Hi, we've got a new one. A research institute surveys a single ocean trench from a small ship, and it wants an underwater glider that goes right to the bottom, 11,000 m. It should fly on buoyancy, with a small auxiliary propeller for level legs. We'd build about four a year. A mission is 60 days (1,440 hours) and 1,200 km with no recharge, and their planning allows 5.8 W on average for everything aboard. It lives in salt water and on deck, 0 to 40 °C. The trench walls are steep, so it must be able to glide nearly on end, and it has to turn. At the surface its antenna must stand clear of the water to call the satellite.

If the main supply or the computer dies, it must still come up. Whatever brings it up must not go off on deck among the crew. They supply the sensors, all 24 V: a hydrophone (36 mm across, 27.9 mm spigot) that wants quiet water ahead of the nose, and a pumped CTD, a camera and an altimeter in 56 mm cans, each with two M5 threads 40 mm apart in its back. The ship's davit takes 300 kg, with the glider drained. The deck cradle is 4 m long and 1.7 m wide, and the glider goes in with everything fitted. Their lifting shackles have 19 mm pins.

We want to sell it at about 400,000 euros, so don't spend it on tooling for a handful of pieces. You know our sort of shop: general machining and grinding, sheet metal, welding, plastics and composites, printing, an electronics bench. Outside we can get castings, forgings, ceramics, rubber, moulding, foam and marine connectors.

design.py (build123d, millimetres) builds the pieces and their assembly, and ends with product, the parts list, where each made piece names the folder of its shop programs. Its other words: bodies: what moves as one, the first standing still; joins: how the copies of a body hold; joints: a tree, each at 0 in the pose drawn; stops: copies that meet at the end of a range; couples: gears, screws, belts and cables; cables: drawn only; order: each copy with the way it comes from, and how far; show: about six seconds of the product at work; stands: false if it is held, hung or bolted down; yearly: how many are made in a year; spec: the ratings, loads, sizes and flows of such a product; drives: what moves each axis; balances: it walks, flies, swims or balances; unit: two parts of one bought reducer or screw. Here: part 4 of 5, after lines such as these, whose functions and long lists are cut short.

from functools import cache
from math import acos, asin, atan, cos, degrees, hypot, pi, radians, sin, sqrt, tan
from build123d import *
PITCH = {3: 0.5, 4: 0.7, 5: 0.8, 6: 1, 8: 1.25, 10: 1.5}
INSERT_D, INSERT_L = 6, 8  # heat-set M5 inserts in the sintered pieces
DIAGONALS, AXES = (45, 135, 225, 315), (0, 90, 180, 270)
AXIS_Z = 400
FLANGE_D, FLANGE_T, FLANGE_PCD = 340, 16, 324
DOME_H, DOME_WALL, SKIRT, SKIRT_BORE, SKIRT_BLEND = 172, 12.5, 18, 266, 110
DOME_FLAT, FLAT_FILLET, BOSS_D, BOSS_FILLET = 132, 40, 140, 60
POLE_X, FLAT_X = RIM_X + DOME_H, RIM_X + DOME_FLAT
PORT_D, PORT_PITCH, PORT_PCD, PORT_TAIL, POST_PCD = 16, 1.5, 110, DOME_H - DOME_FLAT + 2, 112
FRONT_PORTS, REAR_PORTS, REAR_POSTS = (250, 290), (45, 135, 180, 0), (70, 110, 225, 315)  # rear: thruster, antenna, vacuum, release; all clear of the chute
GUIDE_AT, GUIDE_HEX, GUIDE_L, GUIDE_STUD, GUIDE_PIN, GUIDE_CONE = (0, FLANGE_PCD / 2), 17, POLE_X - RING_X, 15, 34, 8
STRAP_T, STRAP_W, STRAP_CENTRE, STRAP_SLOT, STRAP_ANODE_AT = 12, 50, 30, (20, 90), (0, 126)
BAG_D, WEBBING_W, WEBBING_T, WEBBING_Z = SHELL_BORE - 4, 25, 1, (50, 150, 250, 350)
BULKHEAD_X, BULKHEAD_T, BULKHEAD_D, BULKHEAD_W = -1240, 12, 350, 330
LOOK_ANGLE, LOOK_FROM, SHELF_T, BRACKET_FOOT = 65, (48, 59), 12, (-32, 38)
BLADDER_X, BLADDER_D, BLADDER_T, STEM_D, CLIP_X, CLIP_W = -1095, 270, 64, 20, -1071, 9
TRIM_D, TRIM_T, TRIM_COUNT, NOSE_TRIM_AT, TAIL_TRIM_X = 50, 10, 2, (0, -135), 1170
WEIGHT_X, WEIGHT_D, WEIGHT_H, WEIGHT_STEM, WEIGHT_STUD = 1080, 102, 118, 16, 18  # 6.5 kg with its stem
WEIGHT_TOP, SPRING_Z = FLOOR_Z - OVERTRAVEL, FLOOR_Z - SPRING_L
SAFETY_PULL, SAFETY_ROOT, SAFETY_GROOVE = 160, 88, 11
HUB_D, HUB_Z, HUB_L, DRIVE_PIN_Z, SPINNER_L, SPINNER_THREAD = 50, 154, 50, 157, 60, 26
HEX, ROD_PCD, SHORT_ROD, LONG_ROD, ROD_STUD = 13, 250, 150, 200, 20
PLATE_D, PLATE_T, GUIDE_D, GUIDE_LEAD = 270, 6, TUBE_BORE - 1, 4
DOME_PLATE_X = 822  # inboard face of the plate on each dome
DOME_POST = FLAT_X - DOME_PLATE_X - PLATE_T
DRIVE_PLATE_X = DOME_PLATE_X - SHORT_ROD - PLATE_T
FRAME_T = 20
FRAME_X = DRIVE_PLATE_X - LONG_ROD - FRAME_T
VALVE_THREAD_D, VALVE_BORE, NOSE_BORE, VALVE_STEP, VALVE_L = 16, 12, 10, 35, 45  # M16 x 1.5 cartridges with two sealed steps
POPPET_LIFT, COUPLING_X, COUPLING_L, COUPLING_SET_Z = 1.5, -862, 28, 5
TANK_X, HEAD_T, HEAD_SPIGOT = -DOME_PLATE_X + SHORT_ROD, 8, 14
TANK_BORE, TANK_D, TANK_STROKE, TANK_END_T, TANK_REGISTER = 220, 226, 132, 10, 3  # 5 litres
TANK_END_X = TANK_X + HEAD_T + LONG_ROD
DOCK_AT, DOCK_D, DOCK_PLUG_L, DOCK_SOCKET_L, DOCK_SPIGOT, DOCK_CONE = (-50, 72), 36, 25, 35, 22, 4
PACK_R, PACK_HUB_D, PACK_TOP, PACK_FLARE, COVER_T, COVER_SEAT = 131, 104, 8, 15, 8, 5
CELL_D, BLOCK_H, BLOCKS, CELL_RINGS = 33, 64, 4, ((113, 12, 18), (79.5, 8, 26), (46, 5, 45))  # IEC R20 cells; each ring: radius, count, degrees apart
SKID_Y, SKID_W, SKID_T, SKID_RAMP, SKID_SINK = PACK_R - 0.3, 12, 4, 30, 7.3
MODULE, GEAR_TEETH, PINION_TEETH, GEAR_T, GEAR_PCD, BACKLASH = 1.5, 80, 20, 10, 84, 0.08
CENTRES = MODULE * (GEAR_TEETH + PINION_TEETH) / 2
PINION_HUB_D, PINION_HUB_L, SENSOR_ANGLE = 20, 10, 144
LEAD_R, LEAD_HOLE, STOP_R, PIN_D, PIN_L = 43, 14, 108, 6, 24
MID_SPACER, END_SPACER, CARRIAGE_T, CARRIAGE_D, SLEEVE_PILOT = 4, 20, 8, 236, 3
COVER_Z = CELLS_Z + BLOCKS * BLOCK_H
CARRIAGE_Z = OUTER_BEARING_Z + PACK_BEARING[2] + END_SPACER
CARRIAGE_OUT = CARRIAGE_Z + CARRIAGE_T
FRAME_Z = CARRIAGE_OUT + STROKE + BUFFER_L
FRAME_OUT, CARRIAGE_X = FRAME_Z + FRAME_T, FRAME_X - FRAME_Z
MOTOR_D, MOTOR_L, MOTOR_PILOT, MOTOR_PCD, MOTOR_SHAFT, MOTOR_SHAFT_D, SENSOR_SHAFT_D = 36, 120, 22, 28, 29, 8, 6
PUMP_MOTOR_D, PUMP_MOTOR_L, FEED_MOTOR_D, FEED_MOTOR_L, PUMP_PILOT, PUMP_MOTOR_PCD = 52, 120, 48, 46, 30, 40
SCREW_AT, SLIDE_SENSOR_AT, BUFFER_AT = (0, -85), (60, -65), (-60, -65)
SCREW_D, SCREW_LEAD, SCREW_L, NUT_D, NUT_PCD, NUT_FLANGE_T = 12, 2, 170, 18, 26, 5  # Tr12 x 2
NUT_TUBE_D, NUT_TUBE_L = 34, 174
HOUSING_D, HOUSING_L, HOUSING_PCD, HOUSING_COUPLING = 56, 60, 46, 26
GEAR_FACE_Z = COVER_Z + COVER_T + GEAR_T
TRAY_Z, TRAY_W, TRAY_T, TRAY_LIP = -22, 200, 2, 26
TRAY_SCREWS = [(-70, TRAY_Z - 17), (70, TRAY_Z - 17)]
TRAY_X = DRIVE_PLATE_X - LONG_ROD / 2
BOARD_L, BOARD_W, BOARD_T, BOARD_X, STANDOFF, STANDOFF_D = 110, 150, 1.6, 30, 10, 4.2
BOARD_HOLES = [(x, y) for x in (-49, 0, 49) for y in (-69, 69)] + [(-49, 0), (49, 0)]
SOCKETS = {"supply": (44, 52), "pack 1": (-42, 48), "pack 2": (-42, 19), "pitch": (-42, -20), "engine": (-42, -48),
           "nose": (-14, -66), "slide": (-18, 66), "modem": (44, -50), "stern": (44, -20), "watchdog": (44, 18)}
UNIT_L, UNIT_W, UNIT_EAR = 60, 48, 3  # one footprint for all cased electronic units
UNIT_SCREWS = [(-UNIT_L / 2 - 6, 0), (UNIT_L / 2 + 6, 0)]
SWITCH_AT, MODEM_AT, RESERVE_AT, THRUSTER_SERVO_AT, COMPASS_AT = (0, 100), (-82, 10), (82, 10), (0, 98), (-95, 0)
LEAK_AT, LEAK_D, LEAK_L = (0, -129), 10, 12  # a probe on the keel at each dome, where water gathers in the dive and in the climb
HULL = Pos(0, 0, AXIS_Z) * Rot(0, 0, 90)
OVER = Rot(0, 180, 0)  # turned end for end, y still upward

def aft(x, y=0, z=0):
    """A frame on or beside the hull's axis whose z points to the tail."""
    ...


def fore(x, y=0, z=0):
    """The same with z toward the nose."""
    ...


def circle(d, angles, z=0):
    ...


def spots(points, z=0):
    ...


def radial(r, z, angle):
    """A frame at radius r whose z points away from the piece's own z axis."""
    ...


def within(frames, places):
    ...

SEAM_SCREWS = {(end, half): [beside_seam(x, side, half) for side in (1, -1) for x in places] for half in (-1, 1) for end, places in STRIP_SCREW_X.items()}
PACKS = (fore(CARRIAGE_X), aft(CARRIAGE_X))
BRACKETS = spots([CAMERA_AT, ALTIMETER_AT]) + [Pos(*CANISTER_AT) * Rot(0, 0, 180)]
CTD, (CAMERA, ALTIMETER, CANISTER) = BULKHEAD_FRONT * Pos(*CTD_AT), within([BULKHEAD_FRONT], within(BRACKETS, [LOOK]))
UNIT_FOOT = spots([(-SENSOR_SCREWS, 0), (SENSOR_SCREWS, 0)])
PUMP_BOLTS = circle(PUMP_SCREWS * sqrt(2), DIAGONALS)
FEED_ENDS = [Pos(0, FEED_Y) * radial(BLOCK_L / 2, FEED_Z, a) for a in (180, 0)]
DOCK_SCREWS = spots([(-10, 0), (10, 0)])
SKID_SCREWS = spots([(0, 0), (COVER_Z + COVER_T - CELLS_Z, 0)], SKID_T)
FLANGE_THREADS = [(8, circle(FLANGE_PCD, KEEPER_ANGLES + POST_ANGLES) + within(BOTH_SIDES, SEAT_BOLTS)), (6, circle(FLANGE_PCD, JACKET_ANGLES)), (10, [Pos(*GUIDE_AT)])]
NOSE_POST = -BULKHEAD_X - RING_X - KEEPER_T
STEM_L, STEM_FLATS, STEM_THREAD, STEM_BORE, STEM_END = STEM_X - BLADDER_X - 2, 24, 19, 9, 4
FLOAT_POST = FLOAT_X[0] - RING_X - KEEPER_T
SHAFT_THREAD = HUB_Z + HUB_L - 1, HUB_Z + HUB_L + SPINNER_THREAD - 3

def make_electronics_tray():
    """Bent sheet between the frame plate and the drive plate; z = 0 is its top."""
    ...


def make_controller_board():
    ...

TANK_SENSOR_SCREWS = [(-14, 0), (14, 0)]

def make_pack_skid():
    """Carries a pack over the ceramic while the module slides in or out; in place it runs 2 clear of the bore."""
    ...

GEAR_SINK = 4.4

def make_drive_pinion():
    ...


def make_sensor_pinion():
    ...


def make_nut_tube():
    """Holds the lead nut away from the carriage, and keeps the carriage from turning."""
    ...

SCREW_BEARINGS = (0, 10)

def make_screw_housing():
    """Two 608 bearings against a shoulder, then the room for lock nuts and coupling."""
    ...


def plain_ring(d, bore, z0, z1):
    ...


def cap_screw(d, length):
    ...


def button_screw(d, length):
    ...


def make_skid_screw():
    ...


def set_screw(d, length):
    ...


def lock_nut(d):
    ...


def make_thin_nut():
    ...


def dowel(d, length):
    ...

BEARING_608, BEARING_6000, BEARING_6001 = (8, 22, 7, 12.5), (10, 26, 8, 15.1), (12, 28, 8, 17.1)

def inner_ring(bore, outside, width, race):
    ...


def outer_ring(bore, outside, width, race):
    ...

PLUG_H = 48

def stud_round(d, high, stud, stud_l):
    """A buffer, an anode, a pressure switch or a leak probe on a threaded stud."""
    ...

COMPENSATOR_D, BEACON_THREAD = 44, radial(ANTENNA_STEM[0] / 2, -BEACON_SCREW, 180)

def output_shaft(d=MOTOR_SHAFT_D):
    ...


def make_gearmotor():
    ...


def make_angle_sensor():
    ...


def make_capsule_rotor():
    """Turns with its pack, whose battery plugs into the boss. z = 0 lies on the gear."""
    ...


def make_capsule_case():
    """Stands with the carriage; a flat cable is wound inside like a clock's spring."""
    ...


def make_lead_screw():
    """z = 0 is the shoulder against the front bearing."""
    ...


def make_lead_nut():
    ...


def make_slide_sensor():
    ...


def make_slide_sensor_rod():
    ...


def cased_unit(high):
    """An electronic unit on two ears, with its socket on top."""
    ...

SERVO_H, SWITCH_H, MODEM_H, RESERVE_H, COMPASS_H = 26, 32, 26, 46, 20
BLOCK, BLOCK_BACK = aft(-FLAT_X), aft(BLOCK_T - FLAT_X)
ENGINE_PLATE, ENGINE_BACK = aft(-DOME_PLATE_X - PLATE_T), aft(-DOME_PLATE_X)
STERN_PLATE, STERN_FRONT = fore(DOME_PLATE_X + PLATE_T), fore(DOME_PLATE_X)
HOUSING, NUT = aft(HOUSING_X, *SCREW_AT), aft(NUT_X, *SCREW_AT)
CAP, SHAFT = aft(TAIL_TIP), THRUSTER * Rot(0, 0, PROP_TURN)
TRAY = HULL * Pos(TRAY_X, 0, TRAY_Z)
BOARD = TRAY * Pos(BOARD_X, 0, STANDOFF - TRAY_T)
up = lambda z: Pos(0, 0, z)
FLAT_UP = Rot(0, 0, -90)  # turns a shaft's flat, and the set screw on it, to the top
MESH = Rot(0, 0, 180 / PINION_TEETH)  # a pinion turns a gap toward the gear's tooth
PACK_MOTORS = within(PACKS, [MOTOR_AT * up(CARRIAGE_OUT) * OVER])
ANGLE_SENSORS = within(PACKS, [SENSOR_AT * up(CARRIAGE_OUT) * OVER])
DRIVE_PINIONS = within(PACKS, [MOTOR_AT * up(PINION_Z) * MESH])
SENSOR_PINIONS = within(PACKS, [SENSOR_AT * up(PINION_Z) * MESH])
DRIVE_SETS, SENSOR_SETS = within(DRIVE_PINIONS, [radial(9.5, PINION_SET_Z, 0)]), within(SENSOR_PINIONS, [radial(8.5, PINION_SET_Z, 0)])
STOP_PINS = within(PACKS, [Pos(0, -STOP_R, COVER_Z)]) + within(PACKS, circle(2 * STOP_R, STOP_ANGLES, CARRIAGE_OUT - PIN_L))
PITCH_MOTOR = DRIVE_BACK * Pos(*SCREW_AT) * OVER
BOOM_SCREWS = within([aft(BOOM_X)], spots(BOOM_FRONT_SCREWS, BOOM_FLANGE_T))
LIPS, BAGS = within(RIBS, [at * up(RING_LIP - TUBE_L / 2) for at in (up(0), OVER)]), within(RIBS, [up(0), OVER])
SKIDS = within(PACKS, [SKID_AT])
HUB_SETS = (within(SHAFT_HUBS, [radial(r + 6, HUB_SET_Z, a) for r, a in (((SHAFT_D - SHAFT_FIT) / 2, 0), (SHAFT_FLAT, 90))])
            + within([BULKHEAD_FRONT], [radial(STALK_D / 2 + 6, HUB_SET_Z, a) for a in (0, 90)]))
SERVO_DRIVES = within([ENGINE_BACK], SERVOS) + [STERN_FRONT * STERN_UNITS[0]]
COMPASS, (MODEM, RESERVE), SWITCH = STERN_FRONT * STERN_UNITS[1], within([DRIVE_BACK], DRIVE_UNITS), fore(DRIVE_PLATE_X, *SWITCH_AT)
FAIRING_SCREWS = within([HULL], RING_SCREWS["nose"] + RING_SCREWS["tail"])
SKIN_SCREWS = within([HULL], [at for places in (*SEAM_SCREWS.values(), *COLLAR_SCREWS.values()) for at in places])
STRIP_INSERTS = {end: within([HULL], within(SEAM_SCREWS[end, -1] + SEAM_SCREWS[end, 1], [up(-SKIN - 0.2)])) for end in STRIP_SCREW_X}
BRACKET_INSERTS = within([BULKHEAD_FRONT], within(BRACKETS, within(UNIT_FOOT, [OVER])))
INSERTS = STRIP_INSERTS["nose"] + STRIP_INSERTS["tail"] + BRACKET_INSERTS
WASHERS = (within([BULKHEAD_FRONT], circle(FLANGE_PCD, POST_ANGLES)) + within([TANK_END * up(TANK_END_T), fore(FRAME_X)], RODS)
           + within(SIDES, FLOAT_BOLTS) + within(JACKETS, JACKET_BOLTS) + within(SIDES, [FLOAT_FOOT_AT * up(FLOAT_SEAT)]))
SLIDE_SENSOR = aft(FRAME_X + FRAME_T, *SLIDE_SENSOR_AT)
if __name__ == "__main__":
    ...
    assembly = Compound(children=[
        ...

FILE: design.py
        *[at * cap_screw(4, 12) for at in within(PACKS, circle(GEAR_PCD, DIAGONALS, COVER_Z + COVER_T + GEAR_T - GEAR_SINK))],  # Gear screw
        *[at * make_pack_skid() for at in SKIDS],  # Pack skid
        *[at * up((6.72 - SKID_SINK) / 2) * make_skid_screw() for at in within(SKIDS, SKID_SCREWS)],  # Skid screw
        *[at * up(GEAR_FACE_Z) * make_capsule_rotor() for at in PACKS],  # Capsule rotor
        *[at * up(GEAR_FACE_Z) * make_capsule_case() for at in PACKS],  # Capsule case
        *[at * dowel(PIN_D, PIN_L) for at in STOP_PINS],  # Stop pin
        *[at * make_gearmotor() for at in PACK_MOTORS],  # Pack motor
        *[at * MESH.inverse() * output_shaft() for at in PACK_MOTORS],  # Pack motor shaft
        *[at * make_drive_pinion() for at in DRIVE_PINIONS],  # Drive pinion
        *[at * make_angle_sensor() for at in ANGLE_SENSORS],  # Pack potentiometer
        *[at * MESH.inverse() * output_shaft(SENSOR_SHAFT_D) for at in ANGLE_SENSORS],  # Potentiometer shaft
        *[at * make_sensor_pinion() for at in SENSOR_PINIONS],  # Sensor pinion
        *[at * set_screw(5, 6) for at in DRIVE_SETS],  # Pinion set screw
        *[at * set_screw(3, 6) for at in SENSOR_SETS],  # Sensor set screw
        NUT * up(-NUT_TUBE_L) * make_nut_tube(),  # Nut tube
        *[NUT * up(-NUT_TUBE_L - CARRIAGE_T) * OVER * at * cap_screw(4, 16) for at in circle(NUT_PCD, DIAGONALS)],  # Nut tube screw
        NUT * make_lead_nut(),  # Lead nut
        *[NUT * at * cap_screw(4, 12) for at in circle(NUT_PCD, DIAGONALS, NUT_FLANGE_T)],  # Lead nut screw
        HOUSING * FLAT_UP * make_lead_screw(),  # Lead screw
        HOUSING * make_screw_housing(),  # Screw housing
        *[HOUSING * up(z) * inner_ring(*BEARING_608) for z in SCREW_BEARINGS],  # Screw bearing inner ring
        *[HOUSING * up(z) * outer_ring(*BEARING_608) for z in SCREW_BEARINGS],  # Screw bearing outer ring
        *[HOUSING * up(SCREW_BEARINGS[1] + z) * make_thin_nut() for z in (7, 11)],  # Bearing nut
        *[HOUSING * at * cap_screw(4, 16) for at in circle(HOUSING_PCD, AXES, HOUSING_L + PLATE_T)],  # Housing screw
        PITCH_MOTOR * make_gearmotor(),  # Pitch motor
        PITCH_MOTOR * FLAT_UP * output_shaft(),  # Pitch motor shaft
        SLIDE_SENSOR * make_slide_sensor(),  # Slide potentiometer
        aft(CARRIAGE_X + CARRIAGE_OUT, *SLIDE_SENSOR_AT) * make_slide_sensor_rod(),  # Potentiometer rod
        fore(CARRIAGE_X + CARRIAGE_Z, *SLIDE_SENSOR_AT) * lock_nut(5),  # Potentiometer nut

        TRAY * make_electronics_tray(),  # Electronics tray
        *[at * cap_screw(4, 10) for at in within([aft(FRAME_X + FRAME_T), fore(DRIVE_PLATE_X)], spots(TRAY_SCREWS, TRAY_T))],  # Tray screw
        *[BOARD * at * plain_ring(STANDOFF_D, 3, 0, STANDOFF) for at in spots(BOARD_HOLES, -STANDOFF)],  # Standoff
        BOARD * make_controller_board(),  # Controller board
        *[BOARD * at * button_screw(3, 6) for at in spots(BOARD_HOLES, BOARD_T)],  # Board screw
        *[at * cased_unit(SERVO_H) for at in SERVO_DRIVES],  # Servo drive
        SWITCH * cased_unit(SWITCH_H),  # Main switch
        MODEM * cased_unit(MODEM_H),  # Satellite modem
        RESERVE * cased_unit(RESERVE_H),  # Reserve battery
        COMPASS * cased_unit(COMPASS_H),  # Compass
        *[at * cap_screw(4, 8) for at in within([*SERVO_DRIVES, COMPASS, SWITCH, MODEM, RESERVE], spots(UNIT_SCREWS, UNIT_EAR))],  # Unit screw
        *[at * Pos(*LEAK_AT) * stud_round(LEAK_D, LEAK_L, 4, PLATE_T) for at in (ENGINE_BACK, STERN_FRONT)],  # Leak probe
    ])


# -------------------------------------------------------------------------------------------- product
# All titanium is Ti-6Al-4V: domes and rings of unalloyed titanium would yield long before full depth
TITANIUM, TITANIUM_GRADE = "titanium grade 5", "Ti-6Al-4V, ASTM grade 5, annealed"
ALUMINIUM, STAINLESS, STEEL, ACETAL = "aluminium 6061-T6", "stainless steel 316", "alloy steel 42CrMo4", "acetal (POM)"
YELLOW, DARK = "#f2c40f", "#2b3038"
AFT, FORE, ABOVE, BELOW, STARBOARD, PORT = (0, 1, 0), (0, -1, 0), (0, 0, 1), (0, 0, -1), (-1, 0, 0), (1, 0, 0)


def thread(male, d, z0, z1, pitch=None, at=Pos()):
    return {"male": male, "d": d, "pitch": pitch or PITCH[d], "from": (at * up(z0)).position, "to": (at * up(z1)).position}


def female(d, depth, places, pitch=None):
    return [thread(False, d, 0, -depth, pitch, at) for at in places]


def rod_threads(length, stud, stud_l):
    return [thread(True, stud, -2.5, -stud_l), thread(False, 6, length, length - 17)]


def made(material, finish, threads=None):
    return {"material": material, "finish": finish} | ({"grade": TITANIUM_GRADE} if material == TITANIUM else {}) | ({"threads": threads} if threads else {})


def bought(name, grams, finish="stainless steel", material=STAINLESS, threads=None):
    return {"bought": name, "grams": grams, "finish": finish, "material": material} | ({"threads": threads} if threads else {})


def a4(name):
    """A standard part in A4 stainless steel."""
    return {"bought": name, "material": STAINLESS, "finish": "stainless steel"}


def nitrile(name):
    return {"bought": name, "material": "rubber NBR", "finish": "black rubber"}


def two_part(fixed, moving, name, grams, finish, materials=(STEEL, STEEL), threads=None, moving_threads=None):
    """A bought unit that moves: grams and main material of its fixed and its moving part."""
    return {fixed: bought(name, grams[0], finish, materials[0], threads), moving: bought(name, grams[1], "steel", materials[1], moving_threads)}


MADE = {
    "End ring": made(TITANIUM, "titanium", [t for d, places in FLANGE_THREADS for t in female(d, FLANGE_T, within(places, [up(FLANGE_T)]))]),
    "Middle ring": made(TITANIUM, "titanium"),
    "Front dome": made(TITANIUM, "titanium", female(8, 16, within(circle(POST_PCD, DIAGONALS, DOME_FLAT), [OVER]))
                       + female(PORT_D, 20, [up(DOME_H), *circle(PORT_PCD, FRONT_PORTS, DOME_H)], PORT_PITCH)),
    "Rear dome": made(TITANIUM, "titanium", female(8, 16, within(circle(POST_PCD, REAR_POSTS, DOME_FLAT), [OVER]))
                      + female(PORT_D, 20, [up(DOME_H), *circle(PORT_PCD, REAR_PORTS, DOME_H)], PORT_PITCH)),
    "Dome keeper": made(TITANIUM, "titanium"),
    "Jacket ring": made("HDPE", "white plastic"),
    "Shell": made("HDPE", "#f3f0dc plastic"),  # UHMW polyethylene in the real glider, simplified
    "Side rail": made(ALUMINIUM, "#f3e9a6 paint"),
    "Wing": made("phenolic laminate", f"{DARK} plastic"),
    "Root plate": made(ALUMINIUM, "#4d545e anodised aluminium"),
    **{f"{half} {end} fairing": made("ASA", f"{YELLOW} plastic") for half in ("Upper", "Lower") for end in ("nose", "tail")},
    "Upper fin": made("PA12", "#d99a1c paint"),
    "Lower fin": made("PA12", "#d99a1c paint"),
    "Fin spar": made(TITANIUM, "titanium"),
    "Nose post": made(ALUMINIUM, "black anodised aluminium", rod_threads(NOSE_POST, 8, 19)),
    "Nose bulkhead": made(ACETAL, "black plastic"),
    "Stalk flange": made(ALUMINIUM, "black anodised aluminium"),
    "Probe stalk": made(ALUMINIUM, f"{DARK} anodised aluminium"),
    "Nose collar": made(ACETAL, "#f5df6a plastic"),
    "Bladder stem": made(STAINLESS, "stainless steel", [thread(True, PORT_D, -3, -STEM_THREAD, PORT_PITCH)]),
    "Tail boom": made(ALUMINIUM, "black anodised aluminium"),
    "Latch shaft": made(STAINLESS, "stainless steel"),
    "Drop weight": made(STAINLESS, "stainless steel", female(10, WEIGHT_STUD + 3, [up(SPRING_Z - WEIGHT_TOP)])),
    "Thruster housing": made(ALUMINIUM, "black anodised aluminium"),
    "Thruster cap": made(ALUMINIUM, "black anodised aluminium"),
    "Propeller shaft": made(STAINLESS, "stainless steel", [thread(True, 10, SHAFT_THREAD[0] + 3, SHAFT_THREAD[1])]),
    "Propeller": made("PA12", f"{YELLOW} paint"),
    "Spinner": made(ACETAL, f"{YELLOW} plastic", female(10, SPINNER_THREAD, [OVER])),
    "Dome post": made(ALUMINIUM, "anodised aluminium", rod_threads(DOME_POST, 8, 14)),
    "Short rod": made(ALUMINIUM, "aluminium", rod_threads(SHORT_ROD, 6, ROD_STUD)),
    "Long rod": made(ALUMINIUM, "aluminium", rod_threads(LONG_ROD, 6, ROD_STUD)),
    "Engine plate": made(ALUMINIUM, "aluminium"),
    "Stern plate": made(ALUMINIUM, "aluminium"),
    "Drive plate": made(ALUMINIUM, "aluminium"),
    "Electronics tray": made("aluminium 5052-H32", "aluminium"),
    "Controller board": made("FR4", "green"),
    "Valve block": made(STEEL, "blackened steel"),
    "Suction pipe": made(STAINLESS, "stainless steel"),
    "Tank head": made(ALUMINIUM, "aluminium"),
    "Tank barrel": made(ALUMINIUM, "aluminium"),
    "Tank piston": made(ACETAL, "white plastic"),
    "Tank end plate": made(ACETAL, "black plastic"),
    "Frame plate": made(ACETAL, "black plastic"),
    "Shaft hub": made(ALUMINIUM, "aluminium"),
    "Central shaft": made(STAINLESS, "stainless steel"),
    "Carriage sleeve": made(ALUMINIUM, "anodised aluminium"),
    "Middle spacer": made(ALUMINIUM, "aluminium"),
    "End spacer": made(ALUMINIUM, "aluminium"),
    "Carriage plate": made(ALUMINIUM, "aluminium"),
    "Pack cover": made(ALUMINIUM, "aluminium"),
    "Tie rod": made(ALUMINIUM, "aluminium"),
    "Pack gear": made("aluminium 7075-T6", "anodised aluminium"),
    "Drive pinion": made("stainless steel 303", "stainless steel"),
    "Sensor pinion": made(ACETAL, "white plastic"),
    "Nut tube": made(ALUMINIUM, "aluminium"),
    "Screw housing": made(ALUMINIUM, "aluminium"),
    "Lifting strap": made(TITANIUM, "titanium"),
    "Trim weight": made(STAINLESS, "stainless steel"),
    "Ejector spring": made("stainless steel 304", "stainless steel"),
    "Guide post": made(TITANIUM, "titanium", [thread(True, 10, -2.5, -GUIDE_STUD), thread(True, 10, GUIDE_L + STRAP_T - 2, GUIDE_L + GUIDE_PIN - GUIDE_CONE)]),
    "Rail seat": made(ALUMINIUM, "black anodised aluminium"),
    "Rail pad": made(ALUMINIUM, "black anodised aluminium"),

    "Rail spacer": made(ALUMINIUM, "black anodised aluminium"),
    "Nose seam strip": made("PA12", "white plastic"),
    "Tail seam strip": made("PA12", "white plastic"),
    "Sensor bracket": made("PA12", "white plastic"),
    "Weight chute": made("PA12", "white plastic"),
    "Weight stem": made(STAINLESS, "stainless steel", [thread(True, 10, -2.5, -WEIGHT_STUD)]),
    "Float post": made(ALUMINIUM, "black anodised aluminium", rod_threads(FLOAT_POST, 8, 19)),
    "Tail collar": made(ACETAL, "black plastic"),
    "Pack skid": made(ACETAL, "white plastic"),
    "Bell housing": made(ALUMINIUM, "aluminium", female(5, 13, within(PUMP_BOLTS, [OVER]))),
}

PORT_THREAD = [thread(True, PORT_D, 0, -18, PORT_PITCH)]
UNIT_THREADS = female(5, 11, within(UNIT_FOOT, [OVER]))
PUMP_MOTOR_THREADS = female(4, 8, circle(PUMP_MOTOR_PCD, DIAGONALS))
MOTOR_THREADS, DOCK_THREADS = female(3, 8, circle(MOTOR_PCD, DIAGONALS)), female(4, 12, within(DOCK_SCREWS, [OVER]))
VALVE_THREAD, FITTING_THREAD = [thread(True, VALVE_THREAD_D, 0, -8, 1.5)], [thread(True, 8, 0, -7, 1)]
BOUGHT = {
    "Pressure cylinder": bought("sintered and ground silicon carbide tube 300 x 274 x 800, with three ribs 350 x 6", 31350, "#3a3d40 ceramic", "silicon carbide ceramic"),
    "Bearing gasket": bought("bearing gasket 300 x 274 x 1 for ceramic housings, carbon-fibre PEEK laminate", 19, "black plastic", "PEEK"),
    "Joint boot": bought("stepped nitrile sleeve, 60 Shore A, stretched 3% to fit pipes of 307 and 300, 32 wide", 190, "black rubber", "rubber NBR"),
    "Boot band": bought("band clamp 9 x 0.7 with low lock, stainless 316, cut to length", 52) | {"flexible": True},
    "Oil bag": bought("welded and quilted wrap-round pillow tank with 15.4 litres of degassed silicone oil 0.65 cSt", 12080, "clear", "TPU"),
    "Bag strap": bought("woven polyester strapping 25 x 1, welded flat", 25, "white fabric", "polyester fabric") | {"flexible": True},
    **{name: bought(f"syntactic foam 0.65 g/cm3 for 11,000 m, cut to shape, {litres} litres", round(650 * litres), "white plastic", "glass-sphere epoxy")
       for name, litres in (("Float", 7.8), ("Nose float", 9.3))},
    "Safety pin": bought("ball-lock pin 8 x 80, stainless, with long red handle, to remove before launch", 70, "#c0281e plastic"),
    **{name: bought(f"scarf-cut back-up ring {size} x 1.3, PEEK", grams, "#c9b99a plastic", "PEEK") | {"flexible": True} for name, size, grams in
       (("Back-up ring", "299.8 x 304.6", 4), ("Valve back-up ring", "9.6 x 12", 0.1), ("Seat back-up ring", "7.6 x 10", 0.1))},
    "Stem seal": bought("bonded seal M16, stainless with nitrile lip, 16.7 x 24 x 1.5", 2),
    "Gallery plug": bought("screw plug M6 x 6 with sealing coat", 1, threads=[thread(True, 6, 0, -6)]),
    "Engine plug": bought("floating blind-mate plug, 2 power contacts 25 A and 10 signal contacts, 12 mm of wipe", 70, "black plastic", "PA6-GF30", DOCK_THREADS),
    "Engine socket": bought("blind-mate socket, 2 power contacts 25 A and 10 signal contacts", 55, "black plastic", "PA6-GF30", DOCK_THREADS),
    "Bulkhead connector": bought("keyed bulkhead connector with plug and O-ring, M16 x 1.5, 138 MPa", 90, "black rubber", TITANIUM, PORT_THREAD),
    "Release connector": bought("keyed bulkhead connector with right-angle plug and O-ring, M16 x 1.5, 138 MPa", 70, "black rubber", TITANIUM, PORT_THREAD),
    "Pressure sensor": bought("flush pressure sensor 120 MPa with O-ring, M16 x 1.5, CAN", 50, "titanium", TITANIUM, PORT_THREAD),
    "Vacuum plug": bought("vacuum port with sealed plug, relief valve and O-ring, M16 x 1.5", 45, "titanium", TITANIUM, PORT_THREAD),
    "Bleed screw": bought("sealing screw M5 x 8 with O-ring under its head", 3, threads=[thread(True, 5, 0, -8)]),
    "Antenna": bought("Iridium, GPS and radio antenna, potted, 11,000 m", 160, f"{YELLOW} plastic", "epoxy"),
    "Antenna connector": bought("in-line coaxial connector 14 x 53, socket and plug, 138 MPa", 30, "black rubber", TITANIUM),
    "Hydrophone": bought("hydrophone 11,000 m, 24 V 0.3 W", 200, "black rubber", "polyurethane"),
    "CTD": bought("pumped CTD with oxygen optode, 11,000 m, 24 V 0.5 W", 1100, "titanium", TITANIUM, UNIT_THREADS),
    "Camera": bought("camera with lamp, 11,000 m, 24 V 6 W", 800, "titanium", TITANIUM, UNIT_THREADS),
    "Altimeter": bought("altimeter 200 kHz, 11,000 m, 24 V 2 W", 700, "titanium", TITANIUM, UNIT_THREADS),
    "Line canister": bought("cast line canister with float cap, 10 m of 4 mm UHMWPE line and burn-wire release, 24 V", 280, f"{YELLOW} plastic", "HDPE", UNIT_THREADS),
    "Bladder": bought("oil bladder 6 litres, with 3 litres of hydraulic oil", 3000, "black rubber", "rubber NBR"),
    "Hose clip": bought("hose clip 20 to 32, stainless", 15),
    "Beacon": bought("satellite and flashing beacon with its own battery, 11,000 m", 260, "titanium", TITANIUM, female(4, 12, [BEACON_THREAD])),
    "Compensator": bought("spring-loaded oil compensator 40 ml, 0.3 bar over the sea", 220, "black plastic", ACETAL),
    "Latch bush": bought("plain bush 12 x 14 x 8, polymer for sea water", 0.5, "black plastic", "PEEK"),
    "Anode": bought("zinc anode 36 x 14 on an M6 stud", 100, "zinc", "zinc", [thread(True, 6, 0, -10)]),
    "Pressure switch": bought("in-line pressure switch 20 x 24 on an M6 stud, closes at 0.3 bar, 138 MPa, 14 V 3 A", 30, "titanium", TITANIUM, [thread(True, 6, 0, -10)]),
    "Hose elbow": bought("adjustable elbow M10 x 1 with face seal, for an oil-filled hose", 25, threads=[thread(True, 10, 0, -8, 1)]),
    "Lip seal": bought("radial shaft seal 12 x 24 x 7", 4, "black rubber", "rubber NBR"),
    "Check valve": bought("check valve cartridge M16 x 1.5, free from side to nose, 140 MPa", 50, threads=VALVE_THREAD),
    "Pipe fitting": bought("cutting-ring fitting M8 x 1 for 6 mm pipe", 12, threads=FITTING_THREAD),
    "Oil filter": bought("in-line oil filter 25 um, M8 x 1, for 6 mm pipe", 60, threads=FITTING_THREAD),
    "Fill valve": bought("self-sealing coupling M8 x 1 with face seal, to evacuate and fill the oil circuit", 15, threads=FITTING_THREAD),
    "Relief valve": bought("relief valve M8 x 1 with face seal, 1 bar", 12, threads=FITTING_THREAD),
    "Piston seal": bought("double-acting X-ring AS568-370, 208.92 x 5.33, 70 Shore A", 19, "black rubber", "rubber NBR"),
    "Coupling hub": bought("jaw coupling 25 x 28, hub of bore 8, 5 N m", 16, "aluminium", ALUMINIUM, female(4, 9, [radial(12.5, COUPLING_SET_Z, 180)])),
    "Tank sensor": bought("photoelectric distance sensor 20 to 200 mm, 24 V 0.5 W, analogue output", 60, "black plastic", "ABS", female(4, 11, within(spots(TANK_SENSOR_SCREWS), [OVER]))),
    "Slide buffer": bought("polyurethane stop buffer 25 x 40, 95 Shore A, M6", 33, "black rubber", "polyurethane", [thread(True, 6, 0, -16)]),
    "Guide bush": bought("plain bush ISO 2795 30 x 34 x 30, sintered bronze", 42, "bronze", "sintered bronze"),
    "Battery": bought("lithium primary battery 25.2 V 196 Ah, 98 D cells between foam pads, with protection diodes, fuse and thermistor", 10700, "#2f5fa8 plastic", "lithium cells"),
    "Servo drive": bought("brushless servo drive 50 V 15 A, 30 A peak, CAN, with sleep input", 110, "black anodised aluminium", ALUMINIUM),
    "Main switch": bought("magnet-operated latching main switch 30 V 30 A with fuse block and auxiliary contact", 130, "#c0281e plastic", "PA6"),
    "Satellite modem": bought("Iridium modem with GPS receiver and radio, 5 V 2 W, coaxial socket for an outside antenna", 110, "aluminium", ALUMINIUM),
    "Reserve battery": bought("reserve lithium battery 14.4 V 2.6 Ah with protection, thermistor and watchdog release timer with inhibit input", 160, "#2f5fa8 plastic", "ABS"),
    "Compass": bought("compass with tilt and vacuum sensors and an input for a leak probe, 24 V 0.1 W, CAN", 50, "black plastic", "ABS"),
    "Leak probe": bought("potted leak probe 10 x 12 with two electrodes and lead, on an M4 stud", 3, "black plastic", "epoxy", [thread(True, 4, 0, -PLATE_T)]),
    **two_part("Release actuator", "Release output", "oil-filled rotary actuator 14 V 5 N m with position potentiometer", (520, 20), "titanium", (TITANIUM, TITANIUM)),
    **two_part("Capsule case", "Capsule rotor", "twist capsule (clock spring) 112 x 57 x 12, 2 ways of 15 A, 360 degrees, with plugs", (60, 25), "black plastic", (ACETAL, ACETAL)),
    **two_part("Thruster stator", "Thruster rotor", "frameless brushless motor 50 x 40, 24 V 90 W, with Hall encoder", (330, 105), "copper", ("electrical steel M270-35A", "steel with NdFeB magnets")),
    **two_part("Return valve", "Poppet", "solenoid seat valve M16 x 1.5, normally closed, tight from nose to side, with restrictor, 140 MPa, 24 V 12 W", (160, 5), "black plastic", threads=VALVE_THREAD),
    **two_part("Plunger pump", "Plunger pump shaft", "axial plunger pump 0.1 cm3 a turn, 120 MPa, with port seals and spigot 30 h7", (540, 15), "blackened steel"),
    **two_part("Gear pump", "Gear pump shaft", "gear pump 0.15 cm3 a turn, with relief valve, port seals and spigot 30 h7", (420, 15), "steel"),
    **two_part("Pump motor", "Pump motor shaft", "brushless motor 52 mm, 24 V 280 W, geared 12:1 to 2.5 N m, with encoder", (1150, 20), "black paint", threads=PUMP_MOTOR_THREADS),
    **two_part("Feed motor", "Feed motor shaft", "brushless motor 48 mm, 24 V 20 W, 0.08 N m, with encoder", (290, 15), "black paint", threads=PUMP_MOTOR_THREADS),
    **two_part("Pack motor", "Pack motor shaft", "DC motor 36 mm, 24 V 10 W, geared 720:1 to 3 N m, with encoder and brake 0.1 N m", (520, 15), "black paint", threads=MOTOR_THREADS),
    **two_part("Pitch motor", "Pitch motor shaft", "DC motor 36 mm, 24 V 15 W, geared 51:1 to 1 N m, with encoder and brake 0.1 N m", (480, 15), "black paint", threads=MOTOR_THREADS),
    **two_part("Pack potentiometer", "Potentiometer shaft", "three-turn potentiometer 10 k, servo mount", (45, 8), "#2f5fa8 plastic", ("PA6-GF30", STAINLESS), MOTOR_THREADS),
    **two_part("Slide potentiometer", "Potentiometer rod", "linear potentiometer 10 k, 125 mm", (80, 30), "aluminium", (ALUMINIUM, STAINLESS),
               [thread(True, 12, 0, -16, 1)], [thread(True, 5, -4, -16)]),
    **two_part("Lead nut", "Lead screw", "lead screw Tr12 x 2 with flanged bronze nut and machined end", (55, 150), "bronze", ("phosphor bronze", "steel C45"),
               moving_threads=[thread(True, 8, 15, 26)]),
    **two_part("Pack bearing outer ring", "Pack bearing inner ring", "ball bearing 6810-2RS 50 x 65 x 7", (32, 20), "steel", ("bearing steel 100Cr6",) * 2),
    **{f"{name} bearing {ring} ring": {"bought": f"BEARING {size}"} for name, size in (("Front", 6000), ("Rear", 6001), ("Screw", 608)) for ring in ("inner", "outer")},
    **{f"{name} O-ring": nitrile(f"ORING {size}") for name, size in
       {"Hull": "299x3", "Cap": "46.5x2", "Port": "5x1.5", "Valve": "9.5x1.5", "Seat": "7.5x1.5", "Tank": "215x3"}.items()},
    **{f"{name} screw": a4(f"ISO4762 {size}") for name, size in
       {"Block": "M8x60", "Rail": "M8x40", "Seat": "M8x35", "Keeper": "M8x16", "Nose trim": "M6x45", "Tail trim": "M6x30", "Frame": "M6x35", "Boom": "M6x35",
        "Middle": "M6x35", "Jacket": "M6x35", "Float": "M6x35", "Bulkhead": "M6x25", "Tank": "M6x25", "Strap": "M6x25", "Post": "M6x20", "Bracket": "M5x25",
        "Sensor": "M5x20", "Thruster": "M5x20", "Pump": "M5x90", "Chute": "M5x16",
        "Foot": "M5x16", "Hub": "M5x16", "Socket": "M4x30", "Plug": "M4x16", "Cap": "M4x16", "Tank sensor": "M4x16", "Sleeve": "M4x16", "Nut tube": "M4x16",
        "Housing": "M4x16", "Pump motor": "M4x12", "Gear": "M4x12", "Lead nut": "M4x12", "Tray": "M4x10", "Unit": "M4x8", "Motor": "M3x12"}.items()},
    **{name: a4(size) for name, size in
       {"Root bolt": "ISO7380 M5x22", "Fairing screw": "ISO7380 M5x20", "Skin screw": "ISO7380 M5x14", "Beacon screw": "ISO7380 M4x14",
        "Tie screw": "ISO7380 M4x14", "Fin screw": "ISO7380 M4x14", "Board screw": "ISO7380 M3x6",
        "Insert": f"INSERT M5x{INSERT_L}", "Skid screw": "ISO10642 M3x12", "Guide nut": "ISO7040 M10", "Hub set screw": "ISO4026 M6x6", "Spar set screw": "ISO4026 M5x8", "Pinion set screw": "ISO4026 M5x6",
        "Coupling set screw": "ISO4026 M4x6", "Sensor set screw": "ISO4026 M3x6", "Root nut": "ISO7040 M5", "Potentiometer nut": "ISO7040 M5",
        "Rod nut": "ISO7040 M6", "Trim nut": "ISO7040 M6", "Bearing nut": "ISO4035 M8", "Washer": "ISO7089 M6",
        "Drive pin": "ISO2338 4x24", "Stop pin": f"ISO2338 {PIN_D}x{PIN_L}", "Standoff": f"STANDOFF M3x{STANDOFF}"}.items()},
}


def copies(name, first=1, last=None):
    return [f"{name}-{k}" for k in range(first, (last or first) + 1)]


def of_pack(k, name, each=1):
    """The copies of a piece that belong to pack 1 or pack 2."""
    return copies(name, (k - 1) * each + 1, k * each)


def way(at):
    return Plane(at).z_dir


def put(names, side, travel):
    return {"put": copies(names) if isinstance(names, str) else names, "from": side, "travel": travel}


def driven(name, places, first=1, travel=30):
    """Screws that go in one by one, each along its own axis."""
    return [put(copies(name, first + k), way(at), travel) for k, at in enumerate(places)]


def sidled(name, places, lift, aside):
    """Screws that come in from the side of the hull, and then go in along their axes."""
    outward = lambda at: Vector(at.position.X, 0, at.position.Z - AXIS_Z).normalized()
    return [{"put": copies(name, k), "path": [way(at) * lift, outward(at) * aside]} for k, at in enumerate(places, 1)]


def stretched(names):
    return {"put": names, "in_place": "opened"}


def group(name, steps, side, travel):
    return [{"group": name, "steps": steps}, put([f"@{name}"], side, travel)]


def first(*names):
    return {"put": [name if name[-1].isdigit() else f"{name}-1" for name in names]}


def bearing(name, k=1):
    return [f"{name} bearing inner ring-{k}", f"{name} bearing outer ring-{k}"]


def hull_seal(k):
    return [stretched([f"Back-up ring-{k}"]), stretched([f"Hull O-ring-{k}"])]


def valve_steps(k, *parts):
    return [first(*parts), stretched([f"Valve back-up ring-{k}", f"Seat back-up ring-{k}"]), stretched([f"Valve O-ring-{k}", f"Seat O-ring-{k}"])]


def capsule(k):
    return [f"Capsule case-{k}", f"Capsule rotor-{k}"]


def pack_steps(k):
    out, back = (FORE, AFT) if k == 1 else (AFT, FORE)
    inner, outer = of_pack(k, "Pack cover", 2)
    screws = of_pack(k, "Tie screw", 8)
    return [first(inner), put(of_pack(k, "Tie rod", 4), out, 20), put(screws[:4], back, 20),
            put(of_pack(k, "Battery"), out, 270), put([outer], out, 20), put(screws[4:], out, 20), put(of_pack(k, "Stop pin"), out, 20),
            put(bearing("Pack", 2 * k - 1), back, 15), put(bearing("Pack", 2 * k), out, 15),
            put(of_pack(k, "Pack gear"), out, 15), put(of_pack(k, "Gear screw", 4), out, 20),
            put(of_pack(k, "Pack skid"), BELOW, 10), put(of_pack(k, "Skid screw", 2), BELOW, 15)]


def carriage_plate_steps(k):
    out, back = (FORE, AFT) if k == 1 else (AFT, FORE)
    return [first(f"Carriage plate-{k}"),
            put([f"Pack motor-{k}", f"Pack motor shaft-{k}"], out, 35), put(copies("Motor screw", 1 + 4 * k, 4 + 4 * k), back, 20),
            put([f"Pack potentiometer-{k}", f"Potentiometer shaft-{k}"], out, 35), put(copies("Motor screw", 9 + 4 * k, 12 + 4 * k), back, 20),
            put([f"Drive pinion-{k}", f"Sensor pinion-{k}"], back, 25),
            *driven("Pinion set screw", [DRIVE_SETS[k - 1]], k, 10), *driven("Sensor set screw", [SENSOR_SETS[k - 1]], k, 10),
            put(of_pack(k + 1, "Stop pin", 2), back, 12)]


def frame_plate_steps(k):
    back = AFT if k == 1 else FORE
    return [first(f"Frame plate-{k}"), put([f"Shaft hub-{k}"], back, 10), put(of_pack(k, "Hub screw", 4), back, 20), put([f"Slide buffer-{k}"], back, 20)]


def hull_half_steps(k):
    """Each boot goes on its lip first, and lies rolled back until the epoxy has cured."""
    out, back = (FORE, AFT) if k == 1 else (AFT, FORE)
    inner, outer = of_pack(k, "Joint boot", 2)
    return [put([f"Bearing gasket-{k}"], out, 35), put([inner], out, 20), put([f"Pressure cylinder-{k}"], out, 55),
            *group(f"end ring {k}", [
                first(f"End ring-{k}"), put([f"Bearing gasket-{k + 2}"], back, 35), put([f"Guide post-{k}"], out, 20), put([f"Jacket ring-{k}"], back, 150),
                put(of_pack(k + 4, "Washer", 4), back, 30), put(of_pack(k, "Jacket screw", 4), back, 60),
                put(of_pack(k, "Rail seat", 2), back, 55), put(of_pack(k, "Seat screw", 4), back, 65), put([outer], back, 20)], out, 55),
            {"put": of_pack(k, "Boot band", 4), "in_place": "wound"}, *hull_seal(k)]


def bell_steps(k, motor):
    return group(f"bell housing {k}", [
        first(f"{motor}-1", f"{motor} shaft-1"), put([f"Coupling hub-{2 * k}"], FORE, 20), put([f"Coupling set screw-{2 * k}"], ABOVE, 15),
        put([f"Bell housing-{k}"], FORE, 40), put(of_pack(k, "Pump motor screw", 4), FORE, 60)], AFT, 35)


def rail_steps(k):
    side = STARBOARD if k == 1 else PORT
    return [put(of_pack(k, "Rail pad", 2) + [f"Rail spacer-{k}"], side, 20), put([f"Side rail-{k}"], side, 20), put(of_pack(k, "Rail screw", 4) + [f"Middle screw-{k}"], side, 50)]


def inserts(places):
    return [f"Insert-{INSERTS.index(at) + 1}" for at in places]


STRIPS = {f"{end.title()} seam strip-{k}": [at for at in places if at.position.X * side < 0] for end, places in STRIP_INSERTS.items() for k, side in ((1, 1), (2, -1))}
FITTED = STRIPS | {f"Sensor bracket-{k + 1}": BRACKET_INSERTS[2 * k:2 * k + 2] for k in range(len(BRACKETS))}  # each sintered piece, and where its inserts lie


def with_inserts(copy):
    return [first(copy), *[put(inserts([at]), way(at), 12) for at in FITTED[copy]]]


def lower_fairing_steps(end):
    """The seam strips are screwed to the lower half on the bench."""
    places = within([HULL], SEAM_SCREWS[end, -1])
    return [first(f"Lower {end} fairing"), *[step for strip in copies(f"{end.title()} seam strip", 1, 2) for step in group(strip.lower(), with_inserts(strip), ABOVE, 40)],
            *driven("Skin screw", places, SKIN_SCREWS.index(places[0]) + 1, 15)]


ENGINE_STEPS = [
    first("Front dome"), put(copies("Bulkhead connector", 1, 2), FORE, 50),
    *group("valve block", [
        first("Valve block"), *driven("Gallery plug", within([BLOCK], FEED_ENDS), travel=10),
        *group("check valve", valve_steps(1, "Check valve"), PORT, 50), *group("return valve", valve_steps(2, "Return valve", "Poppet"), STARBOARD, 50),
        put("Pipe fitting", BELOW, 10), put("Suction pipe", BELOW, 12), put("Port O-ring", FORE, 5),
        put(["Plunger pump-1", "Plunger pump shaft-1"], AFT, 10), put(["Gear pump-1", "Gear pump shaft-1"], AFT, 10),
        put(["Coupling hub-1", "Coupling hub-3"], AFT, 15), put(["Coupling set screw-1", "Coupling set screw-3"], ABOVE, 25),
        *bell_steps(1, "Pump motor"), *bell_steps(2, "Feed motor"), put(copies("Pump screw", 1, 8), FORE, 105)], AFT, 160),
    put(copies("Block screw", 1, 2), AFT, 280), put(copies("Dome post", 1, 4), AFT, 160),
    *group("engine plate", [
        first("Engine plate"),
        put(copies("Servo drive", 1, 2), AFT, 10), put(copies("Unit screw", 1, 4), AFT, 15), put(["Leak probe-1"], AFT, 10),
        put(copies("Short rod", 1, 4), AFT, 25), put(copies("Rod nut", 1, 4), FORE, 20)], AFT, 160),
    put(copies("Post screw", 1, 4), AFT, 25),
    *group("tank head", [first("Tank head"), put(["Oil filter-1", "Fill valve-1", "Relief valve-1"], FORE, 10), stretched(["Tank O-ring-1"])], AFT, 50),
    put(copies("Long rod", 1, 4), AFT, 25), put("Tank barrel", AFT, 210),
    *group("piston", [first("Tank piston"), stretched(["Piston seal-1"])], AFT, 130),
    *group("tank end", [first("Tank end plate"), put("Tank sensor", FORE, 10), put(copies("Tank sensor screw", 1, 2), AFT, 20),
                        put("Engine plug", AFT, 10), put(copies("Plug screw", 1, 2), FORE, 20)], AFT, 40),
    put(copies("Washer", 5, 8), AFT, 10), put(copies("Tank screw", 1, 4), AFT, 30), put(["Dome keeper-1"], PORT, 130), put(["Dome keeper-2"], STARBOARD, 130),
    put("Stem seal", FORE, 10), put("Bladder stem", FORE, 25), put(["Lifting strap-1"], FORE, 100), put(copies("Strap screw", 1, 4), FORE, 30), put(["Anode-1"], FORE, 15),
    # The bladder goes on empty; the closed circuit is then evacuated and filled with degassed oil through the fill valve, on the bench
    *group("bladder", [first("Bladder"), put("Hose clip", AFT, 25)], FORE, 40)]

PITCH_DRIVE_STEPS = [
    first("Lead screw", "Lead nut"), put("Nut tube", FORE, 100), put(copies("Lead nut screw", 1, 4), AFT, 15),
    *group("screw housing", [first("Screw housing"), put(bearing("Screw", 1), FORE, 10), put(bearing("Screw", 2), AFT, 55)], AFT, 40),
    put(["Bearing nut-1"], AFT, 50), put(["Bearing nut-2"], AFT, 50), put(["Coupling hub-5"], AFT, 40), put(["Coupling set screw-5"], ABOVE, 30),
    *group("drive plate", [first("Drive plate"), put(["Pitch motor-1", "Pitch motor shaft-1"], AFT, 35), put(copies("Motor screw", 1, 4), FORE, 20),
                           put(["Coupling hub-6"], FORE, 20), put(["Coupling set screw-6"], ABOVE, 15),
                           put("Main switch", FORE, 10), put(copies("Unit screw", 9, 10), FORE, 15),
                           put(["Satellite modem-1", "Reserve battery-1"], AFT, 10), put(copies("Unit screw", 11, 14), AFT, 15)], AFT, 40),
    put(copies("Housing screw", 1, 4), AFT, 20),
    *group("tray", [first("Electronics tray"), put(copies("Standoff", 1, len(BOARD_HOLES)), BELOW, 12), put("Controller board", ABOVE, 10),
                    put(copies("Board screw", 1, len(BOARD_HOLES)), ABOVE, 10)], FORE, 220),
    put(copies("Tray screw", 3, 4), FORE, 15)]

ATTITUDE_STEPS = [
    first("Rear dome"), put(copies("Bulkhead connector", 3, 4) + ["Release connector-1", "Pressure sensor-1", "Vacuum plug-1"], AFT, 50),
    put(copies("Dome post", 5, 8), FORE, 160),
    *group("stern plate", [first("Stern plate"), put(["Servo drive-3", "Compass-1"], FORE, 10), put(copies("Unit screw", 5, 8), FORE, 15), put(["Leak probe-2"], FORE, 10),
                           put(copies("Short rod", 5, 8), FORE, 25), put(copies("Rod nut", 5, 8), AFT, 20)], FORE, 30),
    put(copies("Post screw", 5, 8), FORE, 25),
    *group("pitch drive", PITCH_DRIVE_STEPS, FORE, 140), put(copies("Long rod", 5, 8), FORE, 25),
    *group("rear frame plate", [*frame_plate_steps(2), put(["Slide potentiometer-1", "Potentiometer rod-1"], AFT, 150)], FORE, 300),
    put(copies("Washer", 9, 12), FORE, 10), put(copies("Frame screw", 1, 4), FORE, 40), put(copies("Tray screw", 1, 2), AFT, 15),
    put("Central shaft", FORE, 130), *driven("Hub set screw", HUB_SETS[2:4], 3, 10),
    *group("sleeve", [*carriage_plate_steps(2),
                      *group("bushed sleeve", [first("Carriage sleeve"), put(["Guide bush-1"], FORE, 35), put(["Guide bush-2"], AFT, 35)], FORE, 30),
                      put(copies("Sleeve screw", 5, 8), AFT, 20)], FORE, 860),
    put(copies("Nut tube screw", 1, 4), FORE, 20), put("Potentiometer nut", FORE, 15), put(["End spacer-2"], FORE, 730), put(capsule(2), FORE, 730),
    *group("pack 2", pack_steps(2), FORE, 730), put("Middle spacer", FORE, 440), *group("pack 1", pack_steps(1), FORE, 440), put(["End spacer-1"], FORE, 160),
    put(capsule(1), FORE, 160),
    *group("front carriage plate", carriage_plate_steps(1), FORE, 160), put(copies("Sleeve screw", 1, 4), FORE, 20),
    *group("front frame plate", [*frame_plate_steps(1), put("Engine socket", FORE, 10), put(copies("Socket screw", 1, 2), AFT, 35)], FORE, 80),
    *driven("Hub set screw", HUB_SETS[:2], 1, 10),
    put(["Dome keeper-3"], STARBOARD, 130), put(["Dome keeper-4"], PORT, 130), put(["Lifting strap-2"], AFT, 60),
    *group("boom", [first("Tail boom"), put(["Latch bush-1"], STARBOARD, 12), put(["Latch bush-2"], PORT, 12)], AFT, 60), *sidled("Boom screw", BOOM_SCREWS, 50, 240)]

THRUSTER_STEPS = [
    first("Thruster housing"), put("Thruster stator", AFT, 80), put(["Hose elbow-1"], STARBOARD, 12), put(["Hose elbow-2"], PORT, 12), put("Bleed screw", ABOVE, 12),
    put("Tail collar", AFT, 50),
    *group("rotor", [first("Propeller shaft"), put("Thruster rotor", FORE, 70), put(bearing("Front"), FORE, 12), put(bearing("Rear"), AFT, 125)], AFT, 105),
    *group("thruster cap", [first("Thruster cap"), stretched(["Cap O-ring-1"]), put("Lip seal", AFT, 10)], AFT, 125),
    put(copies("Cap screw", 1, 4), AFT, 45), put("Drive pin", way(SHAFT * radial(0, 0, 90)), 30)]

LOWER_SEAM_SCREWS = sum(len(places) for (_, half), places in SEAM_SCREWS.items() if half < 0)
ORDER = [
    first("Middle ring"), *hull_half_steps(1), *hull_half_steps(2),
    *[{"put": copies(name, 1, count), "in_place": "wound"} for name, count in (("Oil bag", len(BAGS)), ("Bag strap", len(BAGS) * len(WEBBING_Z)))],
    put("Shell", AFT, 1950), *rail_steps(1), *rail_steps(2),
    *group("buoyancy engine", ENGINE_STEPS, FORE, 600), *group("attitude module", ATTITUDE_STEPS, AFT, 1450),
    put(copies("Keeper screw", 1, 6) + ["Guide nut-1"], FORE, 100), put("Nose float", ABOVE, 230), put(copies("Nose post", 1, 4), FORE, 400),
    put(copies("Keeper screw", 7, 12) + ["Guide nut-2"], AFT, 100), put(copies("Float post", 1, 4), AFT, 90),
    *group("nose frame", [
        first("Nose bulkhead"), put("Stalk flange", FORE, 10), put(copies("Hub screw", 9, 12), FORE, 20), put("Probe stalk", FORE, 45), *driven("Hub set screw", HUB_SETS[4:], 5, 10),
        put("CTD", FORE, 20), put(copies("Sensor screw", 1, 2), AFT, 25),
        *[step for k, (name, at) in enumerate((("Camera", CAMERA), ("Altimeter", ALTIMETER), ("Line canister", CANISTER)), 1) for step in
          group(name.lower(), [*with_inserts(f"Sensor bracket-{k}"), put(name, way(at), 50), put(of_pack(k + 1, "Sensor screw", 2), -way(at), 25)], FORE, 20)],
        put(copies("Bracket screw", 1, 6), AFT, 30),
        put("Nose trim screw", AFT, 55), *[put([disc], FORE, 45) for disc in copies("Trim weight", 1, TRIM_COUNT)], put("Trim nut", FORE, 15),
        put("Nose collar", FORE, 370), put("Hydrophone", FORE, 35)], FORE, 30),
    put(copies("Washer", 1, 4), FORE, 10), put(copies("Bulkhead screw", 1, 4), FORE, 30),
    *group("thruster", THRUSTER_STEPS, AFT, 20), put(copies("Thruster screw", 1, 4), FORE, 25),
    *[put([disc], BELOW, 20) for disc in copies("Trim weight", TRIM_COUNT + 1, 2 * TRIM_COUNT)], put("Tail trim screw", BELOW, 45),
    put("Weight chute", BELOW, 160), put(copies("Chute screw", 1, 4), BELOW, 160),
    *group("weight", [first("Drop weight"), put("Weight stem", ABOVE, 70), put("Ejector spring", ABOVE, 110)], BELOW, 200),
    put("Latch shaft", STARBOARD, 35), put(["Release actuator-1", "Release output-1"], STARBOARD, 10), put(copies("Foot screw", 1, 2), STARBOARD, 20),
    put("Compensator", ABOVE, 10), put(copies("Foot screw", 3, 4), ABOVE, 20), put(["Anode-2"], PORT, 15), put("Pressure switch", STARBOARD, 15),
    put(copies("Fin spar", 1, 2), ABOVE, 250), put(copies("Spar set screw", 1, 2), PORT, 15),
    put(["Float-1"], STARBOARD, 160), put(["Float-2"], PORT, 160), put(copies("Washer", 13, 16), AFT, 200), put(copies("Float screw", 1, 4), AFT, 230),
    *driven("Washer", WASHERS[24:], 25, 120), *driven("Float screw", WASHERS[24:], 5, 150),
    *group("lower nose", lower_fairing_steps("nose"), BELOW, 260), *group("lower tail", lower_fairing_steps("tail"), BELOW, 260),
    put(["Upper nose fairing-1", "Upper tail fairing-1"], ABOVE, 260), put("Safety pin", STARBOARD, SAFETY_PULL),
    *driven("Fairing screw", FAIRING_SCREWS, travel=22), *driven("Skin screw", SKIN_SCREWS[LOWER_SEAM_SCREWS:], LOWER_SEAM_SCREWS + 1, 15),
    # The dome's coaxial lead is drawn up through the fairing, and plugged in from outside once the fin is on
    *group("antenna fin", [first("Upper fin"), put(["Antenna-1", "Beacon-1"], AFT, 45), put("Beacon screw", PORT, 18), put("Antenna connector", STARBOARD, 20)], ABOVE, 190),
    put(copies("Fin screw", 1, 2), PORT, 15), put("Lower fin", BELOW, 190), put(copies("Fin screw", 3, 4), STARBOARD, 15),
    put("Propeller", AFT, 80), put("Spinner", AFT, 30),
    put(["Root plate-2", "Root plate-3"], BELOW, 15), put(copies("Wing", 1, 2), ABOVE, 15), put(["Root plate-1", "Root plate-4"], ABOVE, 15),
    put(copies("Root bolt", 1, 16), ABOVE, 25), put(copies("Root nut", 1, 16), BELOW, 12)]


def joint(name, kind, on, at, axis=AFT, **more):
    return {"name": name, "type": kind, "on": on, "moves": name, "at": at.position, "axis": axis, **more}


def coupling(k):
    return copies("Coupling hub", k, k + 1) + copies("Coupling set screw", k, k + 1)


def pack_bodies(k):
    return {f"pack {k}": [copy for name, each in (("Pack cover", 2), ("Battery", 1), ("Tie rod", 4), ("Tie screw", 8), ("Pack gear", 1), ("Gear screw", 4),
                                                  ("Stop pin", 1), ("Pack skid", 1), ("Skid screw", 2), ("Capsule rotor", 1), ("Pack bearing outer ring", 2))
                           for copy in of_pack(k, name, each)],
            f"pack {k} pinion": [f"Pack motor shaft-{k}", f"Drive pinion-{k}", f"Pinion set screw-{k}"],
            f"pack {k} sensor": [f"Potentiometer shaft-{k}", f"Sensor pinion-{k}", f"Sensor set screw-{k}"]}


CARRIAGE = [copy for name, count in (("Carriage sleeve", 1), ("Guide bush", 2), ("Carriage plate", 2), ("Sleeve screw", 8), ("Middle spacer", 1), ("End spacer", 2),
                                     ("Pack bearing inner ring", 4), ("Pack motor", 2), ("Pack potentiometer", 2), ("Nut tube", 1), ("Nut tube screw", 4),
                                     ("Lead nut", 1), ("Lead nut screw", 4), ("Potentiometer rod", 1), ("Potentiometer nut", 1), ("Capsule case", 2))
            for copy in copies(name, 1, count)] + copies("Motor screw", 5, 20) + copies("Stop pin", 3, 6)


def cable(d, finish, *route, bend=None):
    """Straight runs between corners in the hull's frame, with round bends. A body's name holds for the corners after it."""
    body, corners = "hull", []
    for item in route:
        if isinstance(item, str):
            body = item
        else:
            corners.append((body, (HULL * Pos(item)).position))
    runs = [b - a for (_, a), (_, b) in zip(corners, corners[1:])]
    through = [[*corners[0], runs[0].normalized()]]
    room = [run.length * (0.95 if k in (0, len(runs) - 1) else 0.49) for k, run in enumerate(runs)]
    for k, ((body, at), into, out) in enumerate(zip(corners[1:], runs, runs[1:])):
        cut = min((bend or 3.5 * d) * tan(radians(into.get_angle(out)) / 2), *room[k:k + 2])
        through += [[body, at - into.normalized() * cut, into.normalized()], [body, at + out.normalized() * cut, out.normalized()]]
    return {"d": d, "finish": finish, "through": [*through, [*corners[-1], runs[-1].normalized()]]}


def round_axis(x, r, angle):
    return x, r * cos(radians(angle)), r * sin(radians(angle))


def coil(x0, x1, r, start, end, then):
    """The corners of a heat-set coil round the central shaft; its second half moves with the body then."""
    count = round(abs(end - start) / 45)
    turns = [round_axis(x0 + (x1 - x0) * k / count, r, start + (end - start) * k / count) for k in range(count + 1)]
    return *turns[:count // 2], then, *turns[count // 2:]


def to_socket(name, high):
    """The last corners of a cable that drops into a socket of the controller board."""
    x, y = SOCKETS[name]
    return [(TRAY_X + BOARD_X + x, y, z) for z in (high, TRAY_Z + STANDOFF - TRAY_T + BOARD_T)]


def to_switch(y, ahead=35):
    return [(DRIVE_PLATE_X - SWITCH_H - x, y, SWITCH_AT[1]) for x in (ahead, 0)]


def through_shaft(angle, front, rear):
    return [round_axis(CARRIAGE_X + x, 7.5, angle) for x in (-FRAME_OUT - front, FRAME_OUT + rear)]


def over_tank(y, z, front, rear):
    return (TANK_X - front, y, z), (TANK_END_X + TANK_END_T + rear, y, z)


def pack_cables(k):
    """The potentiometer's cable, the battery's to its twist capsule, and the ways of the capsule's and the motor's as far as the far side of the frame plate."""
    out = -1 if k == 1 else 1
    x, top = lambda z: CARRIAGE_X + out * z, PACK_TOP - 1 + 46 * tan(radians(PACK_FLARE))
    side = lambda *route: [item if isinstance(item, str) else (item[0], out * item[1], item[2]) for item in route]
    _, sensor_y, sensor_z = round_axis(0, CENTRES, SENSOR_ANGLE)
    battery = side(f"pack {k}", (x(COVER_Z - BLOCK_H), 46, top), (x(COVER_Z - BLOCK_H), 46, LEAD_R), (x(COVER_Z - BLOCK_H), 0, LEAD_R), (x(COVER_Z), 0, LEAD_R))
    lead = side("pitch slide", (x(CARRIAGE_OUT), 0, -LEAD_R), (x(CARRIAGE_OUT + 14), 0, -LEAD_R),
                *coil(x(CARRIAGE_OUT + 16), x(FRAME_Z - 18), 42, 315, 900, "hull"), (x(FRAME_Z - 16), -70, -4), (x(FRAME_OUT + 22), -70, 4))
    motor = side("pitch slide", (x(CARRIAGE_OUT + MOTOR_L - 14), 17, CENTRES), (x(CARRIAGE_OUT + MOTOR_L - 34), 25, CENTRES), (x(CARRIAGE_OUT + 12), 25, CENTRES),
                 *coil(x(CARRIAGE_OUT + 12), x(FRAME_Z - 14), 53, 45, -675, "hull"), (x(FRAME_Z - 12), 70, 16), (x(FRAME_OUT + 22), 70, 16))
    sensor = side("pitch slide", (x(CARRIAGE_OUT + 18), sensor_y + 13, sensor_z + 11), (x(CARRIAGE_OUT + 18), -25, CENTRES),
                  (x(CARRIAGE_OUT + MOTOR_L - 34), -23, CENTRES), (x(CARRIAGE_OUT + MOTOR_L - 14), -17, CENTRES))
    return [cable(2, BLACK, *sensor), cable(4, RED, *battery)], lead, motor


RED, BLACK, GREY, ROPE = "red plastic", "black rubber", "grey plastic", "black plastic"
(SHORT_1, LEAD_1, MOTOR_1), (SHORT_2, LEAD_2, MOTOR_2) = pack_cables(1), pack_cables(2)
SERVO_X, STERN_SERVO_X, TAIL_X, PLUG_X = SERVO_H - DOME_PLATE_X, DOME_PLATE_X - SERVO_H, POLE_X - PORT_TAIL, POLE_X + PLUG_H
MODEM_X, RESERVE_X, COMPASS_X = DRIVE_PLATE_X + PLATE_T + MODEM_H, DRIVE_PLATE_X + PLATE_T + RESERVE_H, DOME_PLATE_X - COMPASS_H
PORT_Y, DOCK_X, LEAK_X = PORT_PCD / 2 * sqrt(0.5), TANK_END_X + TANK_END_T, DOME_PLATE_X - LEAK_L
_, FRONT_Y, FRONT_Z = round_axis(0, PORT_PCD / 2, FRONT_PORTS[1])
UNDER_MOTOR = CENTRES - MOTOR_D / 2 - 11  # cables keep this low as far as the rear pack motor travels


def in_hull(at, x=0, y=0, z=0):
    return tuple((HULL.inverse() * at * Pos(x, y, z)).position)


def nose_cable(side, angle, hole, *beyond):
    """From a plug on the front dome round the full bladder to a hole in the bulkhead, and on to its unit."""
    plug, wide = Vector(side * FRONT_Y, FRONT_Z), Vector(round_axis(0, BLADDER_D / 2 + 11, angle)[1:])
    start = plug + (wide - plug).normalized() * 5
    return cable(4, BLACK, *[(x, at.X, at.Y) for x, at in ((-PLUG_X, start), (-PLUG_X - 28, start), (-PLUG_X - 28, wide), (BULKHEAD_X + 16, wide))],
                 (BULKHEAD_X + 16, -hole[0], hole[1]), *beyond)


def to_bracket(side, angle, window, unit):
    """Through a window of the bulkhead, and into the plug behind a unit's shelf."""
    back = in_hull(unit, z=-SHELF_T - 20)
    return nose_cable(side, angle, window, (BULKHEAD_X - 34, -window[0], window[1]), back, in_hull(unit, z=-SHELF_T - 2))


def to_dock(x, angle):
    """Where a cable enters the side of the engine's plug or socket."""
    _, y, z = round_axis(x, DOCK_D / 2, angle)
    return x, DOCK_AT[0] + y, DOCK_AT[1] + z
